**Hand-over note: driverless battery carrier, car plant visit**

The plant hangs car bodies from an overhead conveyor. Traction batteries now reach them on trucks and hand-worked lift tables. They want an automatic guided vehicle with a lift. It fetches a pack, drives under the body, raises the pack to the underbody and holds it there while fitters bolt it on.

- **Volume:** 24 vehicles a year.
- **Payload:** 3000 kg.
- **Lift:** at least 950 mm, within 30 s. Lowered, the pack's underside lies no higher than 1350 mm.
- **Room:** 3.0 x 1.75 m in plan. Nothing above 1500 mm while it drives empty.
- **Mass:** at most 2000 kg empty, for their workshop crane.
- **Driving:** 35 m/min on a dry, level hall floor. It must also enter stations sideways without turning. Floor stripes and 2D codes are already laid.
- **Drifting bodies:** during bolting a body moves up to 100 mm along, 40 mm across and 1.5° in turn. The pack must follow.
- **Pack underside:** two holes for 20 mm pins, 360 mm apart, on a land that lies level with the underside, inside a recess. The recess is 60 mm deep and 600 mm across its outer walls.
- **Car body:** two holes for 20 mm pins, 1020 mm apart, 590 mm behind the pack's holes and 300 mm above the pack's underside once it is home.
- **Energy:** a job every six minutes, round the clock: one loaded lift and 80 m of driving. Each job allows 60 s at existing 48 V, 200 A floor contacts, 27 mm high and 100 mm apart. No battery swaps.
- **Safety:** ISO 3691-4. People work beside it. The load must stay up if power fails, and mechanics must be able to work safely under the raised lift.
- **Cost:** €90,000 works cost each, bought equipment included, with no more than €5,000 of special tooling for the whole project.

# The design

## What 3000 kg asks of the vehicle

I allow 1700 kg for the vehicle, so it weighs 4700 kg laden, or 46.1 kN. Three cases govern:

- lifting the pack from a low start;
- stopping sideways with the pack aboard;
- letting the pack drift with the car.

Rolling drag at 1.5 % is 0.7 kN. Accelerating at 0.3 m/s² adds 1.4 kN, so driving needs 2.1 kN.

## Layouts weighed

| Choice | Taken | Rejected, and why |
|---|---|---|
| Driving | two steered drive wheels on the centre line, four castors | differential drive: cannot go sideways |
| Lifting | spiral band column, with a scissor only as guide | scissor pushed at its rollers: arms start at 5.7°, so 35.2 kN / tan 5.7° = about 350 kN. Plain screw: over 1100 mm long when closed, with 666 mm available |
| Following the car | one layer of rails, with balls above it | a second layer of size 30 rails adds 42 mm; balls and tracks add 23 mm |
| Energy | supercapacitors | lithium: 2 kWh could take a job's 230 kJ in 60 s, but 240 jobs a day make 2800 full charges a year, which would wear it out in a year or two |
| Frame | welded box tube and plate | castings: their patterns would use up the tooling money |

## Keeping the drive wheels pressed down

Castors alone could lift a drive wheel off an uneven floor, so each drive unit slides ±15 mm on four guide shafts. Four springs of 26.5 N/mm, compressed 49 mm, press it down with 5.2 kN. The unit adds about 0.9 kN of its own weight. At full drop 4.5 kN remains. With 0.5 grip, the two wheels then hold 4.5 kN against the 2.1 kN needed.

| Axis | Needed | Available |
|---|---|---|
| Traction, each wheel | 1.05 kN x 0.125 m = 131 N m | 196 N m from 1.5 kW through 45:1 |
| Steering, standing | 0.6 x 7.7 kN x 0.025 m = 115 N m | 215 N m through 40:1 and gears of 19 and 95 teeth |
| Lift | 35.2 kN, estimated | 37 kN from 4 kW |

Each wheel is carried between two 25 mm cheeks under a ring gear, on a crossed roller bearing. The motor cheek has two dowels. One sits in a round hole. The other sits in a slot pointing at the first, so scatter in their spacing cannot jam them. The bearing cheek unscrews from below, and it and the drum come off sideways for a new tyre.

The wheel brakes are deliberately weak. Two of 4 N m give 2 x 4 x 45 / 0.125 = 2.9 kN. With rolling drag that stops the laden vehicle at 0.76 m/s². Harder braking would bend the scissor in a sideways stop.

## Lifting from a low start

A 50:1 worm gearbox and a chain of 25 to 54 teeth turn the column, whose lead is 108 mm. One motor turn therefore lifts 1 mm, and 3000 rpm gives 50 mm/s. At efficiencies of 0.64, 0.97 and 0.75, 12.7 N m gives 37 kN.

Neither worm nor column locks itself. The motor's brake must hold 35.2 kN x 1 mm / 2π = 5.6 N m; its maker must confirm that. A calliper on the column's rotor, behind the chain, holds the load too: 950 N m against 35.2 kN x 0.108 / 2π = 605 N m.

The scissor's four arms are 1370 mm long between their end pivots and 25 mm thick. Torque tubes of 82.5 x 12.5 mm join them in pairs and keep the platform from leaning. Bellows close off the moving arms.

For service, two props swing up behind the lower rollers. Their lever hangs behind a side hatch, so nobody reaches under the platform to set them.

## Letting the pack follow the car

A slide plate on four carriages gives ±120 mm along. Eight ball units above it carry the fixture plate. A king pin in a bronze shoe allows ±50 mm across, and two further pins limit yaw to ±2°.

The pack rests on four round and four square pads. Guide blocks enter the recess first and catch ±9.5 mm across. They leave 4 mm free each side, so the two 20 mm pins alone locate the pack.

Two locators rise 200 mm. Their tips then stand 350 mm above the pads and enter the car over the last 50 mm of lift. Raised, they reach 1555 mm, too high for driving, so they retract to 1355 mm. Only when they are in the body do two locking bolts release the table.

On the way down, two pins enter funnels and centre the table for its bolts. At full drift and yaw a pin lies √(120² + 64²) = 136 mm off centre; the funnel catches 140 mm.

## Seeing all round

Two scanners on opposite corners look along a groove 59 mm deep in the covers and close the ring. Safety edges guard the 0.1 m/s creep beside a car. A stop from creep takes 7 mm at 0.76 m/s², plus 10 mm for each 0.1 s of reaction. The edges stand 25 mm proud of the covers, which leaves at most 0.18 s to react, to be tested.

## Making 24 a year

| Pieces | Material | Process and what it asks |
|---|---|---|
| Frame, platform, posts | S355 | sawn tube and laser-cut plate, welded; tapped tube walls are 6 mm |
| Scissor arms | S690 | laser-cut; holes reamed through the welded pair |
| Rail seats | S355 | milled level after welding |
| Gears, pivot pins, rollers | 42CrMo4 | turned; gears hobbed; pinion teeth, pins and rollers hardened |
| Wheel drums | C45 | turned; the tyre's press fit alone drives it |
| Covers, hatches, decks | DC01, 2 and 3 mm | laser-cut; covers bent, the groove rolled |
| Device panels | aluminium 6061-T6, 10 mm | laser-cut and tapped; a third of steel's weight |
| Pads, guide blocks | PA6 | turned or milled; steel sleeves carry screw clamping |
| Slide shoe | phosphor bronze | milled |

Motors, gearboxes, column, castors, rails, ball units, locks and most electrics are bought.

## Cables that turn and climb

The traction cables hang in a slack loop and drop through the 90 mm bore of the steering bearing's flange. Four cables climb the scissor round the outside of three pivots, so their loops slacken as it rises. There are no hoses.

## Building and servicing

1. Weld and paint the frame.
2. Fit the column, its drive and the floor devices.
3. Fit the bare panels, whose screws are reached through holes in the side rails, and the props.
4. Fit the scissor, platform and bellows.
5. Bolt the bench-built drive units and the castors on from below.
6. Fit the electrics, then the covers and decks.
7. Fit rails, buffers and locks to the platform. Lower the bench-built table onto its carriages and screw it down through the fixture plate, then add posts, pads and locators.

The supply fuses lie behind the hatches. A braking resistor discharges the store for service.

## Check against the brief

| Target | Verdict |
|---|---|
| 3000 kg | missed: a castor can bear 17 kN and is rated at 14.7 kN, see weak spots; lift at 95 % of rating, to be tested |
| 950 mm in 30 s, start under 1350 mm | start and stroke met: from 1205 mm, 1100 mm; time with the full load to be tested: 22 s at 48 V; with the store down to 36 V, 950 mm in about 25 s |
| 3.0 x 1.75 m, 1500 mm high | met: 2.65 x 1.55 m, 1355 mm |
| 2000 kg | to be weighed: 1700 kg allowed, but a tally of the pieces, with the present castors, gives about 1940 kg, which adds 0.6 kN to each castor |
| 35 m/min, sideways entry, floor marks | sideways entry met: steering ±95°; speed met: 3000 rpm / 45 x π x 0.25 m = 52 m/min at 48 V, and 39 m/min with the store down to 36 V, where 55:1 would give only 32; two stripe sensors under the frame and a code reader above a hole in its floor, to be tested on the plant's marks |
| Follow 100 mm, 40 mm, 1.5° | travel met: 120 mm, 50 mm, 2°, if the body turns within 10 mm / sin 1.5° = 380 mm of the king pin, which the plant must confirm; lag behind the car to be tested |
| Pack and car holes | positions met: pack pins 360 mm apart, locators 1020 mm apart and 590 mm behind them; finding the car within the pins' 9 mm taper to be tested |
| Energy per job | to be tested: about 230 kJ needed (lift 48 V x 90 A x 22 s = 95, driving 0.7 kN x 80 m / 0.85 = 66, electronics 0.2 kW x 360 s = 72), 333 kJ between 48 and 36 V |
| 60 s charge at the floor contacts | to be tested: 230 kJ / 8.4 kW = 27 s, if the plant's supply limits itself to 200 A, as nothing aboard does: to be asked; sprung shoes 100 mm apart hang to 17 mm above the floor, so they press on the 27 mm contacts, which the skirts clear by only 3 mm; the shoes are ramped lengthwise, so it must drive on that way, with the skirts beside the contacts |
| Load held without power | two independent brakes; to be tested |
| Work under the lift | props provided; to be tested |
| ISO 3691-4 | performance levels of the safety functions to be worked out, then tested |
| €90,000, €5,000 tooling | not costed, which must be done before release; served by tube, laser-cut plate and bought drives |

Weak spots, all still open:

- **Castors.** On a flat floor each bears 8.5 kN, or 10.3 kN with the table at its limits, against a rating of 14.7 kN. If only two diagonal castors touch, each bears 17 kN. Floor flatness must be proved. The castors must also be rated for at least 10.3 + 8.5 + 2 x 0.6 = 20 kN; such castors may stand taller, must swing clear of the low side rails 180 mm from their pivots, and eat into the 60 kg left under the weight limit.
- **Scissor.** I estimate 275 to 320 MPa in the arms in a laden sideways stop at 150 mm of lift. Above that height the vehicle only creeps. S355 would yield at 345 MPa, so the arms are cut from S690, which yields at 690. Their welds to the tubes gain nothing from S690 in fatigue, and must be proved for 240 jobs a day. A stop from creep brakes just as hard, so it must be worked out at full height. The column's supplier must confirm the sway it tolerates.
- **Balls.** Eight share 31.7 kN, or 4 kN each, and are rated at 6 kN. With the table 50 mm across, four of them bear 4.8 kN each. Even sharing must be tested.
- **Locators.** At 1 kN of drag a raised rod bends about 5 mm, and its outrigger adds more. Handles let the fitters push the table home. The plant must say what lag its bolting allows; if it is less, the rods and outriggers must be stiffened.

The model below still has the castors of 14.7 kN. I will not release it until they are changed, the stop at full height is worked out and the vehicle is costed.

design.py (build123d, millimetres) builds the pieces and their assembly, and ends with product, the parts list, where each made piece names the folder of its shop programs. Its other words: bodies: what moves as one, the first standing still; joins: how the copies of a body hold; joints: a tree, each at 0 in the pose drawn; stops: copies that meet at the end of a range; loops: pins that close a linkage; couples: gears, screws, belts and cables; rolls: how it runs on the floor; springs: their two ends; cables: drawn only; order: each copy with the way it comes from, and how far; show: about six seconds of the product at work; along: threaded on before the wire is fixed; slings: cloth or cord fast to two bodies; carries: the load of its use; yearly: how many are made in a year; spec: the ratings, loads, sizes and flows of such a product; drives: what moves each axis; tools: tool points with their payload; tolerances: datums, sizes and fits that matter, by piece. Part 1 of 5:

FILE: design.py
"""Battery assembly AGV: two steered drive wheels, a spiral lift with a guide scissor, and a floating fixture.

x runs across the vehicle, y along it with the sensor mast at -y, z up. The chassis repeats after half a turn about z.
"""

import math
from contextlib import contextmanager
from itertools import cycle, pairwise

from build123d import *


# Body: the middle of the 2 mm covers, as (height, distance from the vehicle's centre)
DECK_Z = 600
FRAME_TOP = 597
COVER_T, COVER_R = 2, 2
SEAM, OPEN_SEAM = 0.55, 2  # a sheet stops this short of a corner seam that is welded, and of one that is not
STRIP_SEAMS = (0.3, 0.45)  # the same for a corner strip, below and above the hood's shoulder: the inner edges meet for the weld
GROOVE_ZS, GROOVE_DEEP, LIP_IN, LIP_Z = (195, 178, 132, 124), 59, 28, 86  # the scanners look along this groove, all round the body
GROOVE_R = 16  # it is rolled into the long covers, so its bends are wide


def foot_of(face, scale=1):
    """A cover's line from its upright face down through the groove to its lip."""
    return [*zip(GROOVE_ZS, (face - scale * d for d in (0, GROOVE_DEEP, GROOVE_DEEP, LIP_IN))), (LIP_Z, face - scale * LIP_IN)]


SIDE_LINE = [(598, 719), (400, 749), *foot_of(749)]
END_LINE = [(598, 1190), (505, 1279), (400, 1299), *foot_of(1299)]
CORNER_LINE = [(598, 1884), (540, 1930), (400, 1986), *foot_of(1986, 2)]  # x + y of the cut corners
DECK_X, DECK_Y, DECK_GAP = 678, 1150, 2
POCKET_X, POCKET_Y, POCKET_Z = 625, 1166, 300  # where the scanner pockets begin
PULL_YS, PULL_Z, PULL_W, PULL_H = (577, -1022), 465, 100, 45
HATCH_Y, HATCH_Z, HATCH_W, HATCH_H = -380, 295, 680, 180
HATCH_SCREW_DY, HATCH_SCREW_Z = 215, 268
ISOLATOR_Y, ISOLATOR_Z = 296, 276
PANEL_HOLE = 22.3  # IEC 60947-5-1 hole for 22 mm buttons and lamps
LAMP_Z, SIGNAL_Z = 492, 332
COVER_SCREW_X, COVER_SCREW_YS = 690, (-1050, -350, 350, 1050)
HOOD_SCREW_Y, HOOD_SCREW_XS, MAST_SCREW_XS = 1166, (-450, 450), (-75, 75)
DECK_SCREW_X, SIDE_DECK_SCREW_YS, END_DECK_SCREW_YS = 665, (-760, -250, 250, 760), (830, 1000)
SKIRT_X, SKIRT_T, SKIRT_Z0, SKIRT_Z1, SKIRT_END = 722, 10, 30, 126, -1205
SKIRT_SCREW_YS, SKIRT_SLOT_YS, SKIRT_SLOT = (-647, 515), (-795, 675), (180, 24)
BUMPER_SCREW_Z = 103
BUMPER_Y, BUMPER_T, BUMPER_H, BUMPER_HALF, BUMPER_SCREW_XS = 1272, 20, 40, 598, (-330, 330)
BLOCK_SCREW_XS = (-614, -638)
# The safety edges stand 25 proud of the covers. They guard the creep of 0.1 m/s beside a car, which stops in 17 mm; above that the scanners guard.
EDGE_X, EDGE_Y, EDGE_R, EDGE_WALL, SIDE_EDGE_H, END_EDGE_H, EDGE_LEAD_Y = 775, 1325, 80, 3, 20, 44, 705
EYE_X, EYE_Y = 612, 660
SCANNER_X, SCANNER_Y, SCANNER_TOP, SCANNER_HOLES = 688, 1233, 298, [(-25, 15), (15, -25)]
SCANNER, SCANNER_R, SCANNER_SOCKET = (122, 130), 45, (-35, -30)
GUARD_SCREWS = [(700, 1185), (641, 1250)]

# Frame of box tube (width, height, wall) and plate; tapped walls are as thick as their screws
GIRDER, GIRDER_X = (60, 100, 6), 330
CHORD, CHORD_Z = (60, 60, 6), 60
BRACE, BRACE_FOOT_Y = (50, 50, 4), 150
FLOOR_BEAM, FLOOR_BEAM_Y = (80, 60, 5), 130
TOP_RAIL, TOP_RAIL_X = (60, 40, 6), 675
LOW_RAIL, LOW_RAIL_X, LOW_RAIL_Y = (40, 60, 6), 700, 1250
LOW_SIDE_HALF, LOW_END_HALF = 1200, 650
CASTOR_BEAM = (100, 100, 4)
WEB_T, BULKHEAD_Y, END_PLATE_Y = 8, 600, 1120
FRAME_HALF = TOP_RAIL_X + TOP_RAIL[0] / 2
GIRDER_Z = FRAME_TOP - GIRDER[1]
CHORD_TOP = CHORD_Z + CHORD[1]
WELL_HALF = GIRDER_X - GIRDER[0] / 2
FLOOR_T, FLOOR_YS = 12, (-410, BULKHEAD_Y)
FLOOR_Z = CHORD_TOP + FLOOR_T
TRAY_T, TRAY_HALF = 3, 590
RING_T, RING_X, RING_Y, RING_OPEN = 6, 490, 795, (290, 720)
RING_TOP = FRAME_TOP + RING_T
RING_CABLE_HOLE = (-392, -230)
PAD_T, DRIVE_PAD = 20, 70
WELD_GAP = 0.25
DRIVER_HOLE = 12  # lets an M6 screw and its driver through a rail

# Castors and drive units
AXLE_Y = 950
CASTOR_X, CASTOR_H, CASTOR_D, CASTOR_W, CASTOR_TRAIL, CASTOR_HOLES = 500, 255, 200, 80, 65, (70, 52.5)
CASTOR_BEAM_Z = CASTOR_H + PAD_T
WHEEL_D, WHEEL_W, DRUM_D, DRUM_BORE, DRUM_WEB = 250, 100, 190, 168, 14
AXLE_Z = WHEEL_D / 2
HUB_PILOT, HUB_CIRCLE, HUB_HOLES = 50, 80, 12
CHEEK_X, CHEEK_T, CHEEK_W, CHEEK_SCREW_Y, CHEEK_DOWEL_Y = 60, 25, 148, 44, 64
CHEEK_BOSS_R, EAR_H, EAR_SCREW_Y = 40, 22, 58
STUB_BEARING = (25, 52, 15)  # 6205
STUB_D, STUB_SEAT, STUB_FLOAT = STUB_BEARING[0] + 0.01, STUB_BEARING[1] + 0.02, 2  # k5, H7: the gearbox locates the wheel, and this bearing floats
TYRE_SEAT, TYRE_SEAT_LIMITS = DRUM_D + 0.14, [-0.018, 0.028]  # 190 s7 in the tyre's band, which is bored to H7: this fit alone drives the tyre
SERVO, SERVO_PILOT, SERVO_CIRCLE, SERVO_SHAFT, SERVO_FLANGE_T = 130, 110, 145, 22, 12  # IEC 130 servo flange
TRACTION_L, LIFT_MOTOR_L = 185, 290
TRACTION_RATIO, STEER_RANGE = 45, 95
MODULE, GEAR_TEETH, PINION_TEETH, BACKLASH = 3, 95, 19, 0.15
GEAR_Z, GEAR_H, GEAR_SEAT = 270, 35, 25
PINION_X = MODULE * (GEAR_TEETH + PINION_TEETH) / 2
PINION_Z, PINION_H, PINION_HUB_D, PINION_L, PINION_SET_Z = 268, 38, 44, 56, 47
KEY_W, KEY_PROUD, KEYWAY_DEEP = 6, 2.5, 2.8  # DIN 6885 key on a 22 shaft
SLEW_D, SLEW_OD, SLEW_B, SLEW_INNER_CIRCLE, SLEW_OUTER_CIRCLE, SLEW_HOLES = 115, 240, 28, 139, 217, 12
SLEW_Z = GEAR_Z + GEAR_SEAT
CABLE_BORE, FLANGE_T, FLANGE_PILOT = 90, 5, 110
FLANGE_SPIGOT = FLANGE_PILOT - 0.16  # its bore is circled with an end mill
CARRIER_Z, CARRIER_T, CARRIER_W, UNIT_W = SLEW_Z + SLEW_B + FLANGE_T, 20, 480, 320
CARRIER_TOP = CARRIER_Z + CARRIER_T
STEER_PILOT, STEER_CIRCLE = 80, 100
DOG_R, SWITCH_ANGLES, STOP_ANGLES = 130, (81, -81), (68, -68)  # the dog trips a switch at 96 degrees and meets a stop at 105
SWITCH_THREAD, SWITCH_L = 45, 53
GUIDE_D, GUIDE_AT, GUIDE_COLLAR, TRAVEL = 30, (200, 120), (50, 8), 15
BUSH_D, BUSH_L = 34, 30  # wrapped composite bush 30 x 34 x 30
SLEEVE_D, SLEEVE_Z = 48, 248  # each sleeve has a bush at either end, 161 apart: the peak tyre force drags 1.3 kN in them, against 5.2 kN of spring
SLEEVE_SEAT = SLEEVE_D + 0.1
SPRING_PLATE_T, SPRING_PLATE_W, UNIT_BOLTS = 15, 730, (GIRDER_X, 130)
SPRING_PLATE_Z = GIRDER_Z - PAD_T - SPRING_PLATE_T
SPRING_D, SPRING_WIRE, SPRING_COILS, SPRING_FREE = 72, 8, 6, 163
SPRING_L = SPRING_PLATE_Z - CARRIER_TOP
SLEEVE_L = SPRING_PLATE_Z - GUIDE_COLLAR[1] - TRAVEL - SLEEVE_Z
GUIDE_Z = SLEEVE_Z - TRAVEL
SPIGOT_D = 20
RETAINER_D, RETAINER_T = 50, 6

# Lift
STROKE = 1100
ARM_L, ARM_T, ARM_END_R, ARM_DEPTH, ARM_RISE = 1370, 25, 35, 94, 135
ARM_ANGLE = math.asin(ARM_RISE / ARM_L)
PIVOT_Y = ARM_L / 2 * math.cos(ARM_ANGLE)
INNER_X, ARM_GAP = 265, 2.6
OUTER_X = INNER_X + ARM_T + ARM_GAP
TORQUE_TUBE, TORQUE_TUBE_AT = (82.5, 12.5), 90  # their twist is all that keeps the platform from leaning sideways
PIN_D, PIN_SHANK, PIN_HEAD, PIN_THREAD, PIVOT_BORE = 30, 24, (44, 6), 20, 34
ROLLER_D = 63.6
TRACK, TRACK_YS = (80, 40, 8), (-170, 715)
LOW_PIVOT_Z = RING_TOP + TRACK[0] / 2
TOP_PIVOT_Z = LOW_PIVOT_Z + ARM_RISE
LOW_TRACK_X, TOP_TRACK_X = 361.5, 221  # the backs of the channels
STOP_BLOCK, TRACK_STOP_Y = (30, 20, 50), -152  # the rollers meet it 10 mm past the stroke
LIFT_SWITCH_YS = (-119, 680)  # they see a roller's pin 4 mm past the stroke, and below 150 mm, where full speed is allowed
SWITCH_TAB, LOW_SWITCH_ASIDE = (50, 36, 8), 36  # on a buffer post: its switch sees a block under the platform as the buffers touch
LOW_SWITCH_PROUD, LOW_SWITCH_GAP = 10, 2  # it looks along the vehicle, so the block passes its face when the platform sways sideways
BUFFER_AT, BUFFER_D, BUFFER_H, BUFFER_GAP = (385, 450), 30, 30, 2
PROP_X, PROP_Y, PROP_Z, PROP_T, PROP_L, PROP_SWING = 270, 258, 541, 20, 298, 20
PROP_SHAFT_D, PROP_HUB_R, PROP_W, PROP_FORK, PROP_BUSH = 25, 25, 32, (20, 30), (36, 5)
LEVER_X, LEVER_T, LEVER_L = 610, 15, 210
COLUMN_D, COLUMN_LEAD, COLUMN_FOOT, COLUMN_BOLT, COLUMN_TOP_BOLTS = 250, 108, 480, 200, (80, 40)
COLUMN_SPARE = 8  # of the column's stroke lies below the lift's, so that the platform lands on its buffers first
DISC_D, DISC_T, DISC_Z = 510, 10, 380  # the brake disc on the column's rotor
CALLIPER_X, CALLIPER_SCREWS, BRAKE_POST = 312, (25, 22), (15, 80)
CHAIN_PITCH, CHAIN_ROLLER, CHAIN_INSIDE, CHAIN_LINKS, CHAIN_Z = 25.4, 15.88, 17, 74, 305  # 16B-1
ROTOR_TEETH, SPROCKET_TEETH, CHAIN_ANGLE = 54, 25, 113
WORM_RATIO, WORM_CENTRES, WORM_Z, WORM_FACE, WORM_SHAFT = 50, 110, 75, 160, 42
WORM_BOLTS = [(-85, -80), (85, -80), (-85, 40), (85, 40)]
BEAM, BEAM_X, END_BEAM_Y, MID_BEAM_Y = (80, 60, 4), 240, 680, 110
BEAM_Z = TOP_PIVOT_Z + TRACK[0] / 2
HEAD_PLATE = (300, 20)
PLATFORM_X, PLATFORM_Y, PLATFORM_T, PLATFORM_R = 495, 795, 8, 45
PLATFORM_Z = BEAM_Z + BEAM[1]
PLATFORM_TOP = PLATFORM_Z + PLATFORM_T
BELLOWS_X, BELLOWS_Y, BELLOWS_R, BELLOWS_LIP = 480, 785, 70, 8
PLEATS, PLEAT_DEPTH, FABRIC_T = 14, 58, 1
CLAMP_W, CLAMP_T, CLAMP_SCREW_IN = 22, 5, 5
CLAMP_SIDE_YS, CLAMP_END_XS = (-690, -230, 230, 690), (-370, 0, 370)
STRAP_W, STRAP_Y = 40, 500

# Floating table
FLOAT_ALONG, FLOAT_ACROSS, FLOAT_YAW = 120, 50, 2
RAIL_Y, RAIL_W, RAIL_L, RAIL_PITCH = 370, 28, 380, 80  # size 30 profile rail
RAIL_SEAT, RAIL_SHOULDER = (45, 13), 5
CARRIAGE_H, CARRIAGE_L, CARRIAGE_HOLES, CARRIAGE_SEAT, SEAT_R = 42, 98, (36, 26), (98, 78, 1), 10
RAIL_Z = PLATFORM_TOP + RAIL_SEAT[1]
SLIDE_Z, SLIDE_T, SLIDE_X, SLIDE_Y = RAIL_Z + CARRIAGE_H - CARRIAGE_SEAT[2], 22, 305, 610  # the ball units' cups pass 2.5 above the rails
BALL_X, BALL_YS, BALL_CUP, BALL_RISE = BEAM_X, (-560, -180, 180, 560), 62, 19
BALL_SEAT = BALL_CUP - 0.06
BALL_TRACK, BALL_TRACK_SCREW = (200, 60, 4), 88
FIXTURE_Z, FIXTURE_T, FIXTURE_X, FIXTURE_Y = SLIDE_Z + SLIDE_T + BALL_RISE + BALL_TRACK[2], 12, 470, 780
FIXTURE_TOP = FIXTURE_Z + FIXTURE_T
FLOAT_PIN_D, YAW_PIN_X, SHOE = 24, 200, (60, 40)
LOCK_X, LOCK, LOCK_SCREWS, LOCK_PAD = 400, (70, 80, 73), (24, 52), (BEAM_X, 440, 130, 12)
BOLT_D, BOLT_HOLE, BOLT_STROKE = 25, 26, 25
TABLE_BUFFER, TABLE_BRACKET = (40, 40), (20, 25, 32)  # diameter and length; thickness, upright and foot
CENTRING_Y, CENTRING_Z, CENTRING_D, CENTRING_TIP, CENTRING_THREAD, PIN_BOSS = 400, 408, 50, 24, 30, (120, 12)
FUNNEL_Z, FUNNEL_T, FUNNEL_THROAT, FUNNEL_MOUTH_R, FUNNEL_H, FUNNEL_ANGLE = 415, 3, 60, 152, 179, 40
SOCKET_D, SOCKET_BORE = 90, CENTRING_D + 1
BRACKET_T, BRACKET_W, BRACKET_DROP, BRACKET_BEND, BRACKET_SCREWS = 12, 160, 95, 26, (50, 358)
REST_AT, REST_D, REST_H = (440, 735), 40, 84

# Fixture
PAD_TOP, PAD_H, POST_PLATE_T = 1205, 35, 12
POST_L = PAD_TOP - PAD_H - FIXTURE_TOP - 2 * POST_PLATE_T
BIG_POST, BIG_POST_AT, BIG_FOOT, BIG_BOLTS, BIG_CAP = (80, 80, 5), (180, 350), 130, 50, 116
SMALL_POST, SMALL_FOOT, SMALL_BOLTS, SMALL_CAP = (60, 60, 4), 100, 38, 84
SMALL_POSTS = [(-320, -710), (320, -710), (-380, 720), (380, 720)]
ROUND_PAD_D, SQUARE_PAD, PAD_SCREW_Y, PAD_SINK = 260, 96, 16, 17
ROUND_PAD_SCREW_Y, PAD_COUNTERBORE, PIN_SOCKET = 27, 15, 32
PAD_SLEEVE, PIN_SLEEVE, BLOCK_SLEEVE = (8.4, 12, PAD_H - PAD_SINK), (13, 18, PAD_H - PAD_SINK), (6.4, 9, 14)  # of steel, so that no plastic is crushed
GUIDE_BLOCK, GUIDE_BLOCK_X, GUIDE_SCREW_Y = (30, 70, 55), 101, 20
SIDE_BAR, SIDE_BAR_X, SIDE_BAR_YS = (50, 50, 4), 400, (-700, 650)
HANDLE_D, HANDLE_R, HANDLE_L, HANDLE_OUT, HANDLE_YS = 14, 21, 240, 50, (-500, 320)
OUTRIGGER_T, OUTRIGGER_BOLTS = 15, [(150, 700), (280, 700), (150, 755), (280, 755)]
LOCATOR_X, LOCATOR_Y, CYLINDER_X, LOCATOR_STROKE = 510, 940, 595, 200
LOCATOR_ROD, LOCATOR_TOP, LINK_T = (30, 575), 1275, 12
OUTRIGGER_TOP = FIXTURE_TOP + OUTRIGGER_T
LINEAR_BUSH, CYLINDER_NECK, CYLINDER_BOLTS = (45, 60), 45, 22
LINEAR_BUSH_ZS = (-113, 10)  # its ends, from the underside of its flange

# What stands on the deck
MAST_Y, MAST_NECK, MAST_BOX, MAST_PLATE_T = 1238, (40, 30, 3), (120, 80, 4), 6
MAST_Z = FRAME_TOP + COVER_T
MAST_BASE_Z, MAST_BAR_Z = 624, 705
TRACKER_X, TRACKER_Y, TRACKER_SCREW_DY = 188, 1272, 30
CONSOLE_X, CONSOLE_Y, CONSOLE_Z, CONSOLE_TILT, STAND = 635, -1035, 865, 40, (80, 305, 8)
RADIO_Z = 778
PENDANT_AT, PENDANT_TILT, PENDANT_POST, PENDANT_LEGS, PENDANT_BEND = (-640, 1135), 17, (25, 2), (117, 200), 75
PENDANT_PLATE, PENDANT_ALONG, PENDANT_ASIDE, PENDANT_PITCH = (76, 150, 5), 120, 25, 60
POST_FOOT_T, POST_FOOT_SCREWS = 8, [(-DECK_SCREW_X, 1085), (-DECK_SCREW_X, 1143), (-585, 1143)]
DOUBLER_XS, DOUBLER_YS, DOUBLER_T = (364, 641), (-1112, -965), 6
GROMMET_D = 30
FRONT_GROMMETS, REAR_GROMMETS = [(0, -1070), (560, -1080)], [(-600, 1075)]

# Electrics: (width, height, depth, places along the panel and above the floor)
PANEL_X, PANEL_T, PANEL_HALF, PANEL_ZS = GIRDER_X + GIRDER[0] / 2, 10, 580, (70, 590)
PANEL_SCREW_US = (-540, 0, 540)
PANEL_SCREWS = [(u, z) for u in PANEL_SCREW_US for z in (CHORD_Z + LOW_RAIL[1] / 2, FRAME_TOP - TOP_RAIL[1] / 2)]  # in line with the side rails
DEVICE_FLANGE_T, DEVICE_EAR = 4, 9
CONTROL_DEVICES = {
    "Traction amplifier": (110, 150, 60, [(-480, 450), (480, 450)]),
    "Steering amplifier": (90, 130, 45, [(-355, 450), (355, 450)]),
    "Lift amplifier": (150, 140, 85, [(-200, 440)]),
    "Vehicle controller": (200, 140, 60, [(-10, 450)]),
    "Safety controller": (135, 130, 100, [(170, 450)]),
    "Brake module": (60, 110, 100, [(274, 450)]),
    "Battery fuse": (40, 50, 40, [(-535, 255)]),
    "Drive fuses": (210, 50, 55, [(-395, 255)]),
    "Terminal block": (160, 50, 45, [(-180, 255)]),
    "Converter": (200, 110, 50, [(30, 215)]),
    "Actuator relay": (60, 90, 100, [(320, 215)]),
    "Horn": (70, 70, 50, [(535, 215)]),
}
POWER_DEVICES = {  # the fuses of both panels lie behind the hatches
    "Contactor": (70, 70, 85, [(-360, 480), (-480, 480)]),
    "Main fuse": (130, 35, 40, [(-390, 340)]),
    "Branch fuse": (40, 35, 40, [(-520, 340)]),
    "Return block": (110, 35, 40, [(-365, 260)]),
    "Precharge unit": (110, 50, 35, [(-500, 255)]),
    "Braking resistor": (220, 60, 30, [(-430, 170)]),
}
FLOOR_DEVICES = {"Code reader": (80, 80, 75, [(0, -330)]), "Height encoder": (80, 80, 100, [(190, -330)])}
PLUGS = {
    "Traction amplifier": 4, "Steering amplifier": 3, "Lift amplifier": 7, "Vehicle controller": 8, "Safety controller": 7, "Brake module": 3, "Converter": 4,
    "Terminal block": 8, "Horn": 1, "Contactor": 2, "Main fuse": 2, "Braking resistor": 2, "Precharge unit": 3, "Code reader": 1, "Height encoder": 1,
    "Battery fuse": 2, "Branch fuse": 2, "Drive fuses": 9, "Return block": 4, "Actuator relay": 3,
}
COLLECTOR, COLLECTOR_AT, SHOE_XS, SHOE_STROKE = (180, 120, 70), (-170, -320), (50, -50), 15
DUCT, DUCT_Z, DUCT_SCREWS = (1120, 40, 40), 325, (-450, 0, 450)
FAN, FAN_HOLES, FAN_AT = (120, 25), 52.5, (430, 215)
BOARD, BOARD_R, BOARD_AT, STANDOFF_H = (110, 100, 1.6), 3, (210, 215), 10
BOARD_HOLES = [(u, v) for u in (-49, 49) for v in (-44, 44)]
CAPACITOR, CAPACITOR_US, CAPACITOR_Z, CAPACITOR_HOLES = (194, 380, 179), (-180, 30, 240, 450), 335, (70, 200)
TERMINAL_DZ, TERMINAL_H, BUS_BAR = 150, 10, (25, 4)
BATTERY, BATTERY_AT, BATTERY_SCREW_DY = (77, 181, 167), (598, -450), 115
STRIPE_SENSOR, STRIPE_SCREW_X = (160, 36, 20), 65

PITCH = {3: 0.5, 4: 0.7, 5: 0.8, 6: 1, 8: 1.25, 10: 1.5, 12: 1.75, 16: 2, 20: 2.5}  # ISO metric coarse
CLEAR = {3: 3.4, 4: 4.5, 5: 5.5, 6: 6.6, 8: 9, 10: 11, 12: 13.5, 20: 22}  # ISO 273 medium
CAP_HEAD = {3: 5.5, 4: 7, 5: 8.5, 6: 10, 8: 13, 10: 16, 12: 18, 16: 24, 20: 30}  # ISO 4762
BUTTON_HEAD = {6: 10.5}  # ISO 7380
LOCK_NUT = {5: (8, 4.7, 6.2), 20: (30, 18, 24)}  # ISO 7040
HEX_KEY = {3: 2.5, 4: 3, 5: 4, 6: 5, 8: 6, 10: 8, 12: 10, 16: 14, 20: 17}
LEAD_IN = 0.5
RUN, LOCATE = 0.05, 0.03  # taken off a running shaft, and off a spigot

X, Y, Z = Vector(1, 0, 0), Vector(0, 1, 0), Vector(0, 0, 1)
UP, DOWN = (Align.CENTER, Align.CENTER, Align.MIN), (Align.CENTER, Align.CENTER, Align.MAX)


# ---------------------------------------------------------------- places and features


def at(x=0, y=0, z=0, up=Z, along=None):
    """A place whose z axis points up and whose x axis points along."""
    if along is None:
        along = Y if abs(up.X) > 0.99 else X
    return Plane((x, y, z), along, up).location


def corners(dx, dy, x=0, y=0):
    return [(x + i * dx, y + j * dy) for j in (-1, 1) for i in (-1, 1)]


def polar(r, degrees):
    return (r * math.cos(math.radians(degrees)), r * math.sin(math.radians(degrees)))


def bolt_circle(d, count, first=0):
    return [polar(d / 2, first + 360 * k / count) for k in range(count)]


def pierce(d, points):
    """Round holes in the open sketch."""
    with Locations(*points):
        Circle(d / 2, mode=Mode.SUBTRACT)


def window(x0, x1, y0, y1, r=0):
    """A rectangular opening in the open sketch."""
    with Locations(((x0 + x1) / 2, (y0 + y1) / 2)):
        if r:
            RectangleRounded(abs(x1 - x0), abs(y1 - y0), r, mode=Mode.SUBTRACT)
        else:
            Rectangle(abs(x1 - x0), abs(y1 - y0), mode=Mode.SUBTRACT)


def drill(d, depth, places):
    """Holes from the faces at places."""
    with Locations(*places):
        Hole(d / 2, depth)


def tap(d, depth, places):
    """Blind tapped holes, drilled three pitches deeper than the thread."""
    drill(d, depth, places)
    drill(d - PITCH[d], depth + 3 * PITCH[d], places)


def lead_in(d, points, z, up=Z):
    """Chamfers the mouths of fitted bores in the face at height z."""
    with Locations(*[at(x, y, z, up) for x, y in points]):
        Cone(d / 2, d / 2 + LEAD_IN, LEAD_IN, align=DOWN, mode=Mode.SUBTRACT)


def block(w, l, z0, z1, points=((0, 0),), mode=Mode.ADD):
    with Locations(*[(x, y, z0) for x, y in points]):
        Box(w, l, z1 - z0, align=UP, mode=mode)


def disc(d, z0, z1, points=((0, 0),), mode=Mode.ADD):
    with Locations(*[(x, y, z0) for x, y in points]):
        Cylinder(d / 2, z1 - z0, align=UP, mode=mode)


def box_section(w, h, wall, plane=Plane.XZ):
    """Hollow section to EN 10219."""
    with BuildSketch(plane) as section:
        RectangleRounded(w, h, 2 * wall)
        RectangleRounded(w - 2 * wall, h - 2 * wall, wall, mode=Mode.SUBTRACT)
    return section.sketch


def rounded(w, l, r, z=0, x=0, y=0):
    with BuildSketch(Plane.XY.offset(z)) as outline:
        with Locations((x, y)):
            RectangleRounded(w, l, r)
    return outline.sketch


def half_section(points):
    """The section of a turned piece, from (radius, z) points."""
    with BuildSketch(Plane.XZ) as section:
        Polygon(*points, align=None)
    return section.sketch


def beam(section, length):
    """A plain length of box tube along y."""
    with BuildPart() as tube:
        extrude(box_section(*section), amount=length / 2, both=True)
    return tube.part


def flat_bar(w, l, t):
    with BuildPart() as bar:
        Box(w, l, t, align=UP)
    return bar.part


def round_tube(d, wall, length):
    with BuildPart() as tube:
        disc(d, 0, length)
        Hole(d / 2 - wall)
    return tube.part


def folded(rows, t, r, rolled=()):
    """Sheet bent about y through rows of (x, z, first y, last y) on its middle surface; the inside radius is r, but wide at the heights that are rolled."""
    points = [Vector(x, 0, z) for x, z, _, _ in rows]
    ways = [(b - a).normalized() for a, b in pairwise(points)]
    turns = [0, *(math.atan2(a.X * b.Z - a.Z * b.X, a.dot(b)) for a, b in pairwise(ways)), 0]
    radii = [(GROOVE_R if point.Z in rolled else r) + t / 2 for point in points]
    setbacks = [radius * math.tan(abs(turn) / 2) for radius, turn in zip(radii, turns)]
    breaks = [0, *(k for k, turn in enumerate(turns) if abs(turn) > 1e-6), len(rows) - 1]

    def span(k, toward):
        """First and last y where the bend of row k ends."""
        share = setbacks[k] / (points[toward] - points[k]).length * (points[k].Z in rolled)
        return [a + (b - a) * share for a, b in zip(rows[k][2:], rows[toward][2:])]

    pieces = []
    for first, last in pairwise(breaks):
        way, left = ways[first], ways[first].cross(Y)
        stations = [(points[k] - points[first]).length for k in range(first, last + 1)]
        stations[0], stations[-1] = setbacks[first], stations[-1] - setbacks[last]
        spans = [span(first, first + 1), *(row[2:] for row in rows[first + 1 : last]), span(last, last - 1)]
        edges = [[points[first] + way * s + Y * ys[side] - left * t / 2 for s, ys in zip(stations, spans)] for side in (0, 1)]
        pieces.append(Solid.extrude(Face(Wire.make_polygon(edges[0] + edges[1][::-1])), left * t))
        if turns[last]:  # at a mitre the bend is as short as its shorter flank, which leaves a relief
            start, hand = points[first] + way * stations[-1], math.copysign(1, turns[last])
            a, b = (start + Y * inmost(ys) for inmost, ys in zip((max, min), zip(spans[-1], span(last, last + 1))))
            end = [a - left * t / 2, b - left * t / 2, b + left * t / 2, a + left * t / 2]
            pieces.append(Solid.revolve(Face(Wire.make_polygon(end)), math.degrees(abs(turns[last])), Axis(start + left * hand * radii[last], -Y * hand)))
    return pieces[0].fuse(*pieces[1:], tol=1e-5).clean()


def reach(line, z):
    """How far out a cover's line lies at height z."""
    (z1, u1), (z0, u0) = next((a, b) for a, b in pairwise(line) if b[0] <= z <= a[0])
    return u0 + (u1 - u0) * (z - z0) / (z1 - z0)


def levels(*lines):
    return sorted({z for line in lines for z, _ in line}, reverse=True)


def on_cover(line, z, y, scale=1):
    """The place on a cover's outer face at height z; its x axis is level."""
    up = Vector(1, 0, (reach(line, z - 0.5) - reach(line, z + 0.5)) * scale).normalized()
    return at(*(Vector(reach(line, z) * scale, y, z) + up * COVER_T / 2), up=up, along=Y)


def on_corner(z, hand):
    """The middle of a corner strip at height z."""
    return on_cover(CORNER_LINE, z, hand * (reach(END_LINE, z) - reach(SIDE_LINE, z)) / 2**0.5, 2**-0.5)


def gear_outline(teeth):
    """Involute teeth of 20 degrees, with one tooth on +x."""
    pitch, angle = MODULE * teeth / 2, math.radians(20)
    base, root, tip = pitch * math.cos(angle), pitch - 1.25 * MODULE, pitch + MODULE
    involute = lambda a: math.tan(a) - a
    half = lambda r: math.degrees((math.pi * MODULE / 2 - BACKLASH) / (2 * pitch) + involute(angle) - involute(math.acos(min(base / r, 1))))
    start = max(base, root)
    radii = [start + (tip - start) * k**1.5 / 8 for k in range(5)]
    with BuildSketch() as outline:
        edges = []
        for k in range(teeth):
            a = 360 * k / teeth
            for side in (-1, 1):
                edges.append(Edge.make_spline([Vector(polar(r, a + side * half(r))) for r in radii]))
                if root < start:
                    edges.append(Edge.make_line(polar(root, a + side * half(root)), polar(start, a + side * half(start))))
            edges.append(Edge.make_three_point_arc(polar(tip, a - half(tip)), polar(tip, a), polar(tip, a + half(tip))))
            edges.append(Edge.make_three_point_arc(polar(root, a + half(root)), polar(root, a + 180 / teeth), polar(root, a + 360 / teeth - half(root))))
        add(Face(Wire.combine(edges)[0]))
    return outline.sketch


# ---------------------------------------------------------------- frame


def make_girder():
    w, h, wall = GIRDER
    with BuildPart() as girder:
        extrude(box_section(*GIRDER), amount=END_PLATE_Y, both=True)
        drill(6, wall + 1, [at(0, s * y, h / 2) for s in (-1, 1) for y in END_DECK_SCREW_YS])
        drill(6, wall + 1, [at(w / 2, u, z - GIRDER_Z - h / 2, X) for u, z in PANEL_SCREWS if z > GIRDER_Z])
        drill(PROP_BUSH[0], w, [at(w / 2, s * PROP_Y, PROP_Z - GIRDER_Z - h / 2, X) for s in (-1, 1)])
    return girder.part


def make_chord():
    w, h, wall = CHORD
    with BuildPart() as chord:
        extrude(box_section(*CHORD), amount=BULKHEAD_Y, both=True)
        drill(6, wall + 1, [at(w / 2, u, z - CHORD_Z - h / 2, X) for u, z in PANEL_SCREWS if z < CHORD_TOP])
    return chord.part


BRACE_L = (GIRDER_Z - CHORD_TOP) * 2**0.5


def make_brace():
    with BuildPart() as brace:
        extrude(box_section(*BRACE), amount=BRACE_L, both=True)
        for s in (-1, 1):  # mitred at 45 degrees
            split(bisect_by=Plane((0, s * BRACE_L / 2, 0), z_dir=(0, s, s)), keep=Keep.BOTTOM)
    return brace.part


def make_floor_beam():
    return beam(FLOOR_BEAM, 2 * WELL_HALF)


def make_castor_beam():
    return beam(CASTOR_BEAM, END_PLATE_Y - BULKHEAD_Y - WEB_T)


def make_top_side_rail():
    w, h, wall = TOP_RAIL
    decks = [*SIDE_DECK_SCREW_YS, *(s * y for s in (-1, 1) for y in END_DECK_SCREW_YS), -POST_FOOT_SCREWS[0][1]]
    with BuildPart() as rail:
        extrude(box_section(*TOP_RAIL), amount=END_PLATE_Y, both=True)
        drill(6, wall + 1, [at(COVER_SCREW_X - TOP_RAIL_X, y, h / 2) for y in COVER_SCREW_YS])
        drill(6, wall + 1, [at(DECK_SCREW_X - TOP_RAIL_X, y, h / 2) for y in decks])
        drill(DRIVER_HOLE, w, [at(w / 2, u, 0, X) for u in PANEL_SCREW_US])
    return rail.part


TOP_END_Y = END_PLATE_Y + WEB_T + TOP_RAIL[0] / 2


def make_top_end_rail():
    w, h, wall = TOP_RAIL
    with BuildPart() as rail:
        extrude(box_section(*TOP_RAIL), amount=DECK_X, both=True)
        drill(6, wall + 1, [at(HOOD_SCREW_Y - TOP_END_Y, x, h / 2) for x in HOOD_SCREW_XS + MAST_SCREW_XS])
        drill(6, wall + 1, [at(y - TOP_END_Y, -x, h / 2) for x, y in POST_FOOT_SCREWS[1:]])
    return rail.part


LOW_RAIL_Z = CHORD_Z + LOW_RAIL[1] / 2


def make_low_side_rail():
    w, h, wall = LOW_RAIL
    with BuildPart() as rail:
        extrude(box_section(*LOW_RAIL), amount=LOW_SIDE_HALF, both=True)
        drill(6, wall + 1, [at(w / 2, y, BUMPER_SCREW_Z - LOW_RAIL_Z, X) for y in SKIRT_SCREW_YS])
        drill(6, wall + 1, [at(0, GUARD_SCREWS[0][1], h / 2)])
        drill(DRIVER_HOLE, w, [at(w / 2, u, 0, X) for u in PANEL_SCREW_US])
    return rail.part


def make_low_end_rail():
    w, h, wall = LOW_RAIL
    with BuildPart() as rail:
        extrude(box_section(*LOW_RAIL), amount=LOW_END_HALF, both=True)
        drill(6, wall + 1, [at(w / 2, x, BUMPER_SCREW_Z - LOW_RAIL_Z, X) for x in BUMPER_SCREW_XS])
        drill(6, wall + 1, [at(w / 2, -x, BUMPER_SCREW_Z - LOW_RAIL_Z, X) for x in BLOCK_SCREW_XS])
        drill(6, wall + 1, [at(0, -GUARD_SCREWS[1][0], h / 2)])
        drill(5, wall + 1, [at(0, s * STRIPE_SCREW_X, -h / 2, -Z) for s in (-1, 1)])
    return rail.part


def make_bulkhead():
    with BuildPart() as plate:
        with BuildSketch():
            with Locations((0, CHORD_Z)):
                Rectangle(2 * FRAME_HALF, FRAME_TOP - CHORD_Z, align=(Align.CENTER, Align.MIN))
            for s in (-1, 1):
                window(s * (WELL_HALF - WELD_GAP), s * (PANEL_X + WELD_GAP), GIRDER_Z, DECK_Z)
                window(s * (TOP_RAIL_X - TOP_RAIL[0] / 2), s * (FRAME_HALF + 1), FRAME_TOP - TOP_RAIL[1], DECK_Z)
                window(s * (LOW_RAIL_X - LOW_RAIL[0] / 2), s * (FRAME_HALF + 1), 0, GROOVE_ZS[0])
                window(s * 400, s * 650, 150, 235, 25)
                window(s * 400, s * 650, 415, 510, 25)
            window(-250, 250, 150, 320, 40)
            window(-250, 250, 445, 550, 40)
            pierce(CLEAR[10], [(s * BRACKET_SCREWS[0], BRACKET_SCREWS[1]) for s in (-1, 1)])
        extrude(amount=WEB_T)
    return plate.part


def make_end_plate():
    with BuildPart() as plate:
        with BuildSketch():
            with Locations((0, CASTOR_BEAM_Z)):
                Rectangle(2 * FRAME_HALF, FRAME_TOP - CASTOR_BEAM_Z, align=(Align.CENTER, Align.MIN))
            window(-260, 260, 340, 520, 40)
            for s in (-1, 1):
                window(s * 400, s * 665, 410, 520, 25)
        extrude(amount=WEB_T)
    return plate.part


def make_rail_hanger():
    """It passes behind the scanners' groove to the back of the low end rail."""
    y0, y1 = END_PLATE_Y + WEB_T, LOW_RAIL_Y - LOW_RAIL[0] / 2
    with BuildPart() as plate:
        with BuildSketch():
            Polygon((y0, CASTOR_BEAM_Z + 10), (y1 - 35, CHORD_Z + 10), (y1, CHORD_Z + 10), (y1, 320), (y0 + 50, 420), (y0, 420), align=None)
        extrude(amount=WEB_T)
    return plate.part


def make_scanner_bracket():
    y0 = END_PLATE_Y + WEB_T
    with BuildPart() as plate:
        with BuildSketch():
            Polygon((600, y0), (700, y0), (725, 1190), (725, 1225), (675, 1275), (635, 1275), (600, 1210), align=None)
            pierce(CLEAR[6], [(SCANNER_X + x, SCANNER_Y + y) for x, y in SCANNER_HOLES])
            pierce(24, [(SCANNER_X + SCANNER_SOCKET[0], SCANNER_Y + SCANNER_SOCKET[1])])  # for the scanner's plug
        extrude(amount=RING_T)
    return plate.part


def chain_centres():
    """The distance of the sprockets at which the chain closes."""
    r1, r2 = (CHAIN_PITCH / 2 / math.sin(math.pi / n) for n in (ROTOR_TEETH, SPROCKET_TEETH))
    centres = 2 * r1
    for _ in range(8):
        a = math.asin((r1 - r2) / centres)
        centres = (CHAIN_LINKS - ROTOR_TEETH * (0.5 + a / math.pi) - SPROCKET_TEETH * (0.5 - a / math.pi)) * CHAIN_PITCH / 2 / math.cos(a)
    return centres


CHAIN_CENTRES = chain_centres()
WORM_X, WORM_Y = polar(CHAIN_CENTRES, CHAIN_ANGLE)


def device_screws(devices):
    """Two screws for each device, through its ears."""
    return [(u, v + s * (h / 2 + DEVICE_EAR)) for _, h, _, places in devices.values() for u, v in places for s in (-1, 1)]


COLLECTOR_SCREWS = corners(COLLECTOR[0] / 2 - 20, COLLECTOR[1] / 2 + DEVICE_EAR, *COLLECTOR_AT)


def make_floor_plate():
    with BuildPart() as plate:
        with BuildSketch():
            with Locations((0, sum(FLOOR_YS) / 2)):
                Rectangle(2 * WELL_HALF + 8, FLOOR_YS[1] - FLOOR_YS[0])
            pierce(12, corners(COLUMN_BOLT, COLUMN_BOLT))
            pierce(5, device_screws(FLOOR_DEVICES) + COLLECTOR_SCREWS)
            pierce(60, FLOOR_DEVICES["Code reader"][3])
            window(10, 260, 265, 560, 30)
            window(-200, 200, -80, 80, 30)
            with Locations(*[(WORM_X + x, WORM_Y + y) for x, y in WORM_BOLTS]):  # slots to tension the chain
                SlotCenterToCenter(16, CLEAR[12], rotation=CHAIN_ANGLE, mode=Mode.SUBTRACT)
        extrude(amount=FLOOR_T)
    return plate.part


BATTERY_SCREWS = [(BATTERY_AT[0], BATTERY_AT[1] + s * BATTERY_SCREW_DY) for s in (-1, 1)]


def make_bay_tray():
    with BuildPart() as tray:
        with BuildSketch():
            with Locations(((GIRDER_X + LOW_RAIL_X) / 2, 0)):
                Rectangle(LOW_RAIL_X - GIRDER_X, 2 * TRAY_HALF)
            pierce(CLEAR[5], BATTERY_SCREWS)
            with Locations(*[(460, y) for y in range(-480, 481, 120)]):  # air inlets
                SlotOverall(110, 10, mode=Mode.SUBTRACT)
        extrude(amount=TRAY_T)
    return tray.part


def make_castor_pad():
    with BuildPart() as pad:
        with BuildSketch():
            RectangleRounded(180, 145, 10)
            pierce(12, corners(*CASTOR_HOLES))
        extrude(amount=PAD_T)
    return pad.part


def make_drive_pad():
    with BuildPart() as pad:
        with BuildSketch():
            RectangleRounded(DRIVE_PAD, DRIVE_PAD, 10)
            pierce(12, [(0, 0)])
        extrude(amount=PAD_T)
    return pad.part


EYE_PAD = 2 * (TOP_RAIL_X - TOP_RAIL[0] / 2 - EYE_X), 2 * (EYE_Y - BULKHEAD_Y - WEB_T), 25


def make_eye_pad():
    with BuildPart() as pad:
        Box(*EYE_PAD, align=UP)
        Hole(20 / 2)
    return pad.part


CLAMP_SCREWS = [(s * (BELLOWS_X - CLAMP_SCREW_IN), y) for s in (-1, 1) for y in CLAMP_SIDE_YS] + [
    (x, s * (BELLOWS_Y - CLAMP_SCREW_IN)) for s in (-1, 1) for x in CLAMP_END_XS
]
PROP_TAB_Y = PROP_Y - (FRAME_TOP - PROP_Z - PROP_W / 2 / math.cos(math.radians(PROP_SWING))) / math.tan(math.radians(PROP_SWING))


def make_lift_ring():
    with BuildPart() as ring:
        with BuildSketch():
            RectangleRounded(2 * RING_X, 2 * RING_Y, 10)
            window(-RING_OPEN[0], RING_OPEN[0], -RING_OPEN[1], RING_OPEN[1], 15)
            for s in (-1, 1):  # the service props swing up through a relief, against a tab
                window(s * (RING_OPEN[0] - 10), s * (RING_OPEN[0] + 6), PROP_Y - PROP_L - 20, PROP_TAB_Y)
            with Locations(*[(s * (PROP_X + 15), PROP_TAB_Y + 25) for s in (-1, 1)]):
                Rectangle(30, 50)
            pierce(CLEAR[5], CLAMP_SCREWS)
            pierce(GROMMET_D, [RING_CABLE_HOLE])
        extrude(amount=RING_T)
    return ring.part


def make_brake_post():
    with BuildPart() as post:
        block(*BRAKE_POST, CHORD_TOP, GIRDER_Z)
        drill(CLEAR[10], BRAKE_POST[0], [at(BRAKE_POST[0] / 2, y, z, X) for y, z in corners(*CALLIPER_SCREWS, 0, DISC_Z)])
    return post.part


# ---------------------------------------------------------------- drive units


def make_spring_plate():
    with BuildPart() as plate:
        with BuildSketch():
            RectangleRounded(SPRING_PLATE_W, UNIT_W, 20)
            window(-PINION_X - 55, PINION_X + 55, -55, 55, 15)  # for the steering motor and the cables
            for s in (-1, 1):
                window(s * 260, s * SPRING_PLATE_W, -75, 75, 25)
            pierce(CLEAR[12], corners(*UNIT_BOLTS))
            pierce(SPIGOT_D, corners(*GUIDE_AT))
        extrude(amount=SPRING_PLATE_T)
        lead_in(SPIGOT_D, corners(*GUIDE_AT), 0, -Z)
    return plate.part


STEER_SCREWS = [(PINION_X + x, y) for x, y in bolt_circle(STEER_CIRCLE, 4, 45)]


def make_carrier_plate():
    with BuildPart() as plate:
        with BuildSketch():
            RectangleRounded(CARRIER_W, UNIT_W, 35)
            pierce(FLANGE_PILOT, [(0, 0)])
            pierce(CLEAR[8], bolt_circle(SLEW_INNER_CIRCLE, SLEW_HOLES))
            pierce(SLEEVE_SEAT, corners(*GUIDE_AT))
            window(-210, -115, -65, 65, 20)
            pierce(STEER_PILOT, [(PINION_X, 0)])
            pierce(6, STEER_SCREWS)
            pierce(12, [polar(DOG_R, a) for a in SWITCH_ANGLES])  # M12 x 1
            pierce(16, [polar(DOG_R, a) for a in STOP_ANGLES])
        extrude(amount=CARRIER_T)
        lead_in(FLANGE_PILOT, [(0, 0)], 0, -Z)
        lead_in(STEER_PILOT, [(PINION_X, 0)], CARRIER_T)
    return plate.part


GUIDE_L = SPRING_PLATE_Z - GUIDE_Z
GUIDE_SHOULDER = GUIDE_L - GUIDE_COLLAR[1]
GUIDE_SHAFT = [
    (0, 0), (GUIDE_D / 2 - 1, 0), ((GUIDE_D - RUN) / 2, 1), ((GUIDE_D - RUN) / 2, GUIDE_SHOULDER), (GUIDE_COLLAR[0] / 2, GUIDE_SHOULDER), (GUIDE_COLLAR[0] / 2, GUIDE_L),
    ((SPIGOT_D - LOCATE) / 2, GUIDE_L), ((SPIGOT_D - LOCATE) / 2, GUIDE_L + 13), (SPIGOT_D / 2 - 1, GUIDE_L + 14), (0, GUIDE_L + 14),
]
END_THREAD = 27  # depth of the M12 threads that take a retainer's screw


def make_guide_shaft():
    with BuildPart() as shaft:
        revolve(half_section(GUIDE_SHAFT), Axis.Z)
        tap(12, END_THREAD, [at(), at(z=GUIDE_L + 14)])
    return shaft.part


def make_guide_sleeve():
    with BuildPart() as sleeve_:
        add(round_tube(SLEEVE_D, (SLEEVE_D - BUSH_D) / 2, SLEEVE_L))
        for z, up in ((0, -Z), (SLEEVE_L, Z)):
            lead_in(BUSH_D, [(0, 0)], z, up)
    return sleeve_.part


def make_suspension_spring():
    with BuildPart() as spring:
        disc(SPRING_D, 0, SPRING_L)
        Hole(SPRING_D / 2 - SPRING_WIRE)
    return spring.part


def make_retainer():
    with BuildPart() as washer:
        with BuildSketch():
            Circle(RETAINER_D / 2)
            pierce(CLEAR[12], [(0, 0)])
        extrude(amount=RETAINER_T)
    return washer.part


BEARING_FLANGE = [
    (CABLE_BORE / 2, -4), (SLEW_D / 2 - 0.5, -4), ((SLEW_D - LOCATE) / 2, -3.5), ((SLEW_D - LOCATE) / 2, 0), (82, 0), (82, FLANGE_T),
    (FLANGE_SPIGOT / 2, FLANGE_T), (FLANGE_SPIGOT / 2, FLANGE_T + 7.5), (FLANGE_SPIGOT / 2 - 0.5, FLANGE_T + 8),
    (CABLE_BORE / 2 + 2, FLANGE_T + 8), (CABLE_BORE / 2, FLANGE_T + 6),
]


def make_bearing_flange():
    with BuildPart() as flange:
        revolve(half_section(BEARING_FLANGE), Axis.Z)
        with Locations(*bolt_circle(SLEW_INNER_CIRCLE, SLEW_HOLES)):
            Hole(CLEAR[8] / 2)
    return flange.part


GEAR_R, GEAR_WEB, CHEEK_SCREW_SEAT = MODULE * (GEAR_TEETH + 2) / 2, GEAR_SEAT - 2, 10
RING_GEAR = [
    (CABLE_BORE / 2, 2), (CABLE_BORE / 2 + 2, 0), (GEAR_R, 0), (GEAR_R, GEAR_H), (SLEW_OD / 2 + 1, GEAR_H), (SLEW_OD / 2, GEAR_H - 1),
    (SLEW_OD / 2, GEAR_SEAT), (96, GEAR_SEAT), (96, GEAR_WEB), (CABLE_BORE / 2, GEAR_WEB),
]
CHEEK_SCREWS, CHEEK_DOWELS, EAR_SCREWS = ([(side * (CHEEK_X + CHEEK_T / 2), s * y) for s in (-1, 1)] for side, y in ((1, CHEEK_SCREW_Y), (1, CHEEK_DOWEL_Y), (-1, EAR_SCREW_Y)))
DOWEL_D, DOWEL_L = 8, 24
DOWEL_DEEP = DOWEL_L / 2 + 3
DOWEL_SLOT = (DOWEL_D + 2, DOWEL_D + RUN)  # one dowel places the motor cheek; the other clocks it, in a slot that points at the first

def make_ring_gear():
    with BuildPart() as gear:
        extrude(gear_outline(GEAR_TEETH), amount=GEAR_H)
        revolve(half_section([(0, 0), RING_GEAR[1], RING_GEAR[0], *RING_GEAR[:3:-1], (0, GEAR_H)]), Axis.Z, mode=Mode.SUBTRACT)
        with Locations(*bolt_circle(SLEW_OUTER_CIRCLE, SLEW_HOLES), (-DOG_R, 0)):
            Hole(8 / 2)
        with Locations(*[(x, y, GEAR_WEB) for x, y in CHEEK_SCREWS]):
            CounterBoreHole(CLEAR[12] / 2, 10, GEAR_WEB - CHEEK_SCREW_SEAT)
        drill(DOWEL_D, DOWEL_DEEP, CHEEK_DOWELS[:1])
        with BuildSketch():
            with Locations(CHEEK_DOWELS[1]):
                SlotOverall(*DOWEL_SLOT, rotation=90)
        extrude(amount=DOWEL_DEEP, mode=Mode.SUBTRACT)
        drill(12, GEAR_H, EAR_SCREWS)
    return gear.part


PINION_R = MODULE * (PINION_TEETH + 2) / 2
PINION = [
    (SERVO_SHAFT / 2, 0), (PINION_R, 0), (PINION_R, PINION_H), (PINION_HUB_D / 2, PINION_H), (PINION_HUB_D / 2, PINION_L),
    (SERVO_SHAFT / 2 + 0.5, PINION_L), (SERVO_SHAFT / 2, PINION_L - 0.5),
]


def make_pinion():
    with BuildPart() as pinion:
        extrude(gear_outline(PINION_TEETH), amount=PINION_H)
        disc(PINION_HUB_D, 0, PINION_L)
        revolve(half_section([(0, 0), PINION[0], PINION[-1], PINION[-2], (0, PINION_L)]), Axis.Z, mode=Mode.SUBTRACT)
        block(SERVO_SHAFT / 2 + KEYWAY_DEEP, KEY_W, 0, PINION_L, [((SERVO_SHAFT / 2 + KEYWAY_DEEP) / 2, 0)], Mode.SUBTRACT)
        drill(6, PINION_HUB_D / 2 - 10, [at(PINION_HUB_D / 2, 0, PINION_SET_Z, X)])
    return pinion.part


CHEEK_H, CHEEK_THREAD, CHEEK_R = GEAR_Z - AXLE_Z, 24, 88
SERVO_SCREWS = bolt_circle(SERVO_CIRCLE, 4, 45)


def make_motor_cheek():
    with BuildPart() as cheek:
        with BuildSketch():
            Circle(CHEEK_R)
            Polygon((-CHEEK_R, 0), (CHEEK_R, 0), (CHEEK_W / 2, CHEEK_H), (-CHEEK_W / 2, CHEEK_H), align=None)
            pierce(SERVO_PILOT, [(0, 0)])
            pierce(CLEAR[8], SERVO_SCREWS)
            window(-26, 26, CHEEK_H - 60, CHEEK_H + 20, 10)  # for the cables
        extrude(amount=CHEEK_T)
        lead_in(SERVO_PILOT, [(0, 0)], 0, -Z)
        lead_in(SERVO_PILOT, [(0, 0)], CHEEK_T)
        tap(12, CHEEK_THREAD, [at(s * CHEEK_SCREW_Y, CHEEK_H, CHEEK_T / 2, Y) for s in (-1, 1)])
        drill(DOWEL_D, DOWEL_L / 2, [at(s * CHEEK_DOWEL_Y, CHEEK_H, CHEEK_T / 2, Y) for s in (-1, 1)])
    return cheek.part


STUB_OPENING = 44


def make_bearing_cheek():
    """It finds its place on the bearing and is screwed up from below, so that it and the wheel come off sideways for a new tyre."""
    with BuildPart() as cheek:
        with BuildSketch() as outline:
            Circle(CHEEK_BOSS_R)
            Rectangle(2 * CHEEK_BOSS_R, CHEEK_H, align=(Align.CENTER, Align.MIN))
            with Locations((0, CHEEK_H)):
                Rectangle(CHEEK_W, EAR_H, align=(Align.CENTER, Align.MAX))
            fillet(outline.vertices().sort_by_distance((0, CHEEK_H - EAR_H, 0))[:2], 6)
        extrude(amount=CHEEK_T)
        with Locations((0, 0, CHEEK_T)):
            CounterBoreHole(STUB_OPENING / 2, STUB_SEAT / 2, STUB_BEARING[2] + STUB_FLOAT)
        lead_in(STUB_SEAT, [(0, 0)], CHEEK_T)
        drill(CLEAR[12], EAR_H, [at(s * EAR_SCREW_Y, CHEEK_H, CHEEK_T / 2, Y) for s in (-1, 1)])
    return cheek.part


DRUM_FACE, STUB_END = DRUM_WEB - WHEEL_W / 2, -CHEEK_X - STUB_BEARING[2]
WHEEL_DRUM = [
    (0, STUB_END), (STUB_BEARING[0] / 2 - 1, STUB_END), (STUB_D / 2, STUB_END + 1), (STUB_D / 2, -CHEEK_X), (16, -CHEEK_X),
    (16, -WHEEL_W / 2), (DRUM_D / 2 - 1, -WHEEL_W / 2), (TYRE_SEAT / 2, 1 - WHEEL_W / 2), (TYRE_SEAT / 2, WHEEL_W / 2), (DRUM_BORE / 2 + 1, WHEEL_W / 2),
    (DRUM_BORE / 2, WHEEL_W / 2 - 1), (DRUM_BORE / 2, DRUM_FACE), (HUB_PILOT / 2 + LEAD_IN, DRUM_FACE), (HUB_PILOT / 2, DRUM_FACE - LEAD_IN),
    (HUB_PILOT / 2, DRUM_FACE - 5), (0, DRUM_FACE - 5),
]


def make_wheel_drum():
    with BuildPart() as drum:
        revolve(half_section(WHEEL_DRUM), Axis.Z)
        with Locations(*bolt_circle(HUB_CIRCLE, HUB_HOLES)):
            Hole(CLEAR[8] / 2)
    return drum.part


# ---------------------------------------------------------------- lift


def arm(middle_hole):
    """A scissor arm, deepest from its torque tube to its middle pivot"""
    with BuildPart() as plate:
        with BuildSketch():
            with Locations((0, 0), (ARM_L, 0)):
                Circle(ARM_END_R)
            edge = [(0, ARM_END_R), (TORQUE_TUBE_AT, ARM_DEPTH / 2), (ARM_L / 2, ARM_DEPTH / 2), (ARM_L, ARM_END_R)]
            Polygon(*[(x, -y) for x, y in edge], *edge[::-1], align=None)
            pierce(PIN_SHANK, [(0, 0), (ARM_L, 0)])
            pierce(middle_hole, [(ARM_L / 2, 0)])
        extrude(amount=ARM_T)
        for z, up in ((0, -Z), (ARM_T, Z)):
            lead_in(PIN_SHANK, [(0, 0), (ARM_L, 0)] + [(ARM_L / 2, 0)] * (middle_hole == PIN_SHANK), z, up)
        lead_in(middle_hole, [(ARM_L / 2, 0)], 0, -Z)
    return plate.part


def make_inner_arm():
    return arm(PIN_SHANK)


def make_outer_arm():
    return arm(PIVOT_BORE)


def torque_tube(half):
    d, wall = TORQUE_TUBE
    with BuildPart() as tube:
        with BuildSketch(Plane.XZ):
            Circle(d / 2)
            Circle(d / 2 - wall, mode=Mode.SUBTRACT)
        extrude(amount=half, both=True)
        drill(5, wall + 1, [at(z=d / 2)])  # vent
    return tube.part


def make_inner_torque_tube():
    return torque_tube(INNER_X)


def make_outer_torque_tube():
    return torque_tube(OUTER_X)


def make_pivot_lug():
    with BuildPart() as lug:
        with BuildSketch():
            Circle(ARM_END_R)
            Rectangle(2 * ARM_END_R, TRACK[0] / 2, align=(Align.CENTER, Align.MAX))
            pierce(PIVOT_BORE, [(0, 0)])
        extrude(amount=ARM_T)
        lead_in(PIVOT_BORE, [(0, 0)], 0, -Z)
    return lug.part


PIN_JOURNAL, PIN_TAIL = ARM_GAP + ARM_T + 0.6, ARM_T + 27
PIN_RELIEF = (ARM_T - 6, ARM_T - 1)
PIVOT_PIN = [
    (0, -PIN_TAIL), (8, -PIN_TAIL), (PIN_THREAD / 2, 2 - PIN_TAIL), (PIN_THREAD / 2, -PIN_RELIEF[1]), (8, -PIN_RELIEF[1]), (8, -PIN_RELIEF[0]),
    ((PIN_SHANK - LOCATE) / 2, -PIN_RELIEF[0]), ((PIN_SHANK - LOCATE) / 2, 0), (PIN_D / 2 - 0.5, 0), ((PIN_D - RUN) / 2, 0.5), ((PIN_D - RUN) / 2, PIN_JOURNAL),
    (PIN_HEAD[0] / 2, PIN_JOURNAL), (PIN_HEAD[0] / 2, PIN_JOURNAL + PIN_HEAD[1]), (0, PIN_JOURNAL + PIN_HEAD[1]),
]


def make_pivot_pin():
    with BuildPart() as pin:
        revolve(half_section(PIVOT_PIN), Axis.Z)
        drill(5, 5, [at(s * 10, 0, PIN_JOURNAL + PIN_HEAD[1]) for s in (-1, 1)])  # for a pin spanner
    return pin.part


ROLLER = [
    (PIVOT_BORE / 2, LEAD_IN), (PIVOT_BORE / 2 + LEAD_IN, 0), (ROLLER_D / 2 - 1, 0), (ROLLER_D / 2, 1), (ROLLER_D / 2, ARM_T - 1),
    (ROLLER_D / 2 - 1, ARM_T), (PIVOT_BORE / 2 + LEAD_IN, ARM_T), (PIVOT_BORE / 2, ARM_T - LEAD_IN),
]


def make_roller():
    with BuildPart() as roller:
        revolve(half_section(ROLLER), Axis.Z)
    return roller.part


TRACK_L, TRACK_Y = TRACK_YS[1] - TRACK_YS[0], sum(TRACK_YS) / 2


def make_track():
    """A channel along y with its back on x = 0"""
    h, w, wall = TRACK
    with BuildPart() as channel:
        with BuildSketch(Plane.XZ):
            Rectangle(w, h, align=(Align.MIN, Align.CENTER))
            window(wall, w + 1, wall - h / 2, h / 2 - wall)
        extrude(amount=TRACK_L / 2, both=True)
    return channel.part


def make_switch_track():
    with BuildPart() as channel:
        add(make_track())
        drill(12, TRACK[2] + 1, [at(0, y - TRACK_Y, 0, -X) for y in LIFT_SWITCH_YS])  # M12 x 1
    return channel.part


def make_stop_block():
    return flat_bar(*STOP_BLOCK)


BUFFER_POST_L = PLATFORM_Z - BUFFER_GAP - BUFFER_H - RING_TOP


def make_buffer_post():
    with BuildPart() as post:
        disc(BUFFER_D, 0, BUFFER_POST_L)
        tap(8, 22, [at(z=BUFFER_POST_L)])
    return post.part


def make_switch_tab():
    w, h, t = SWITCH_TAB
    with BuildPart() as tab:
        with BuildSketch():
            Rectangle(w + BUFFER_D / 2, h)
            pierce(12, [(LOW_SWITCH_ASIDE - w / 2, 0)])  # M12 x 1
        extrude(amount=t)
    return tab.part


CROSS_PIN_L = 2 * PROP_HUB_R
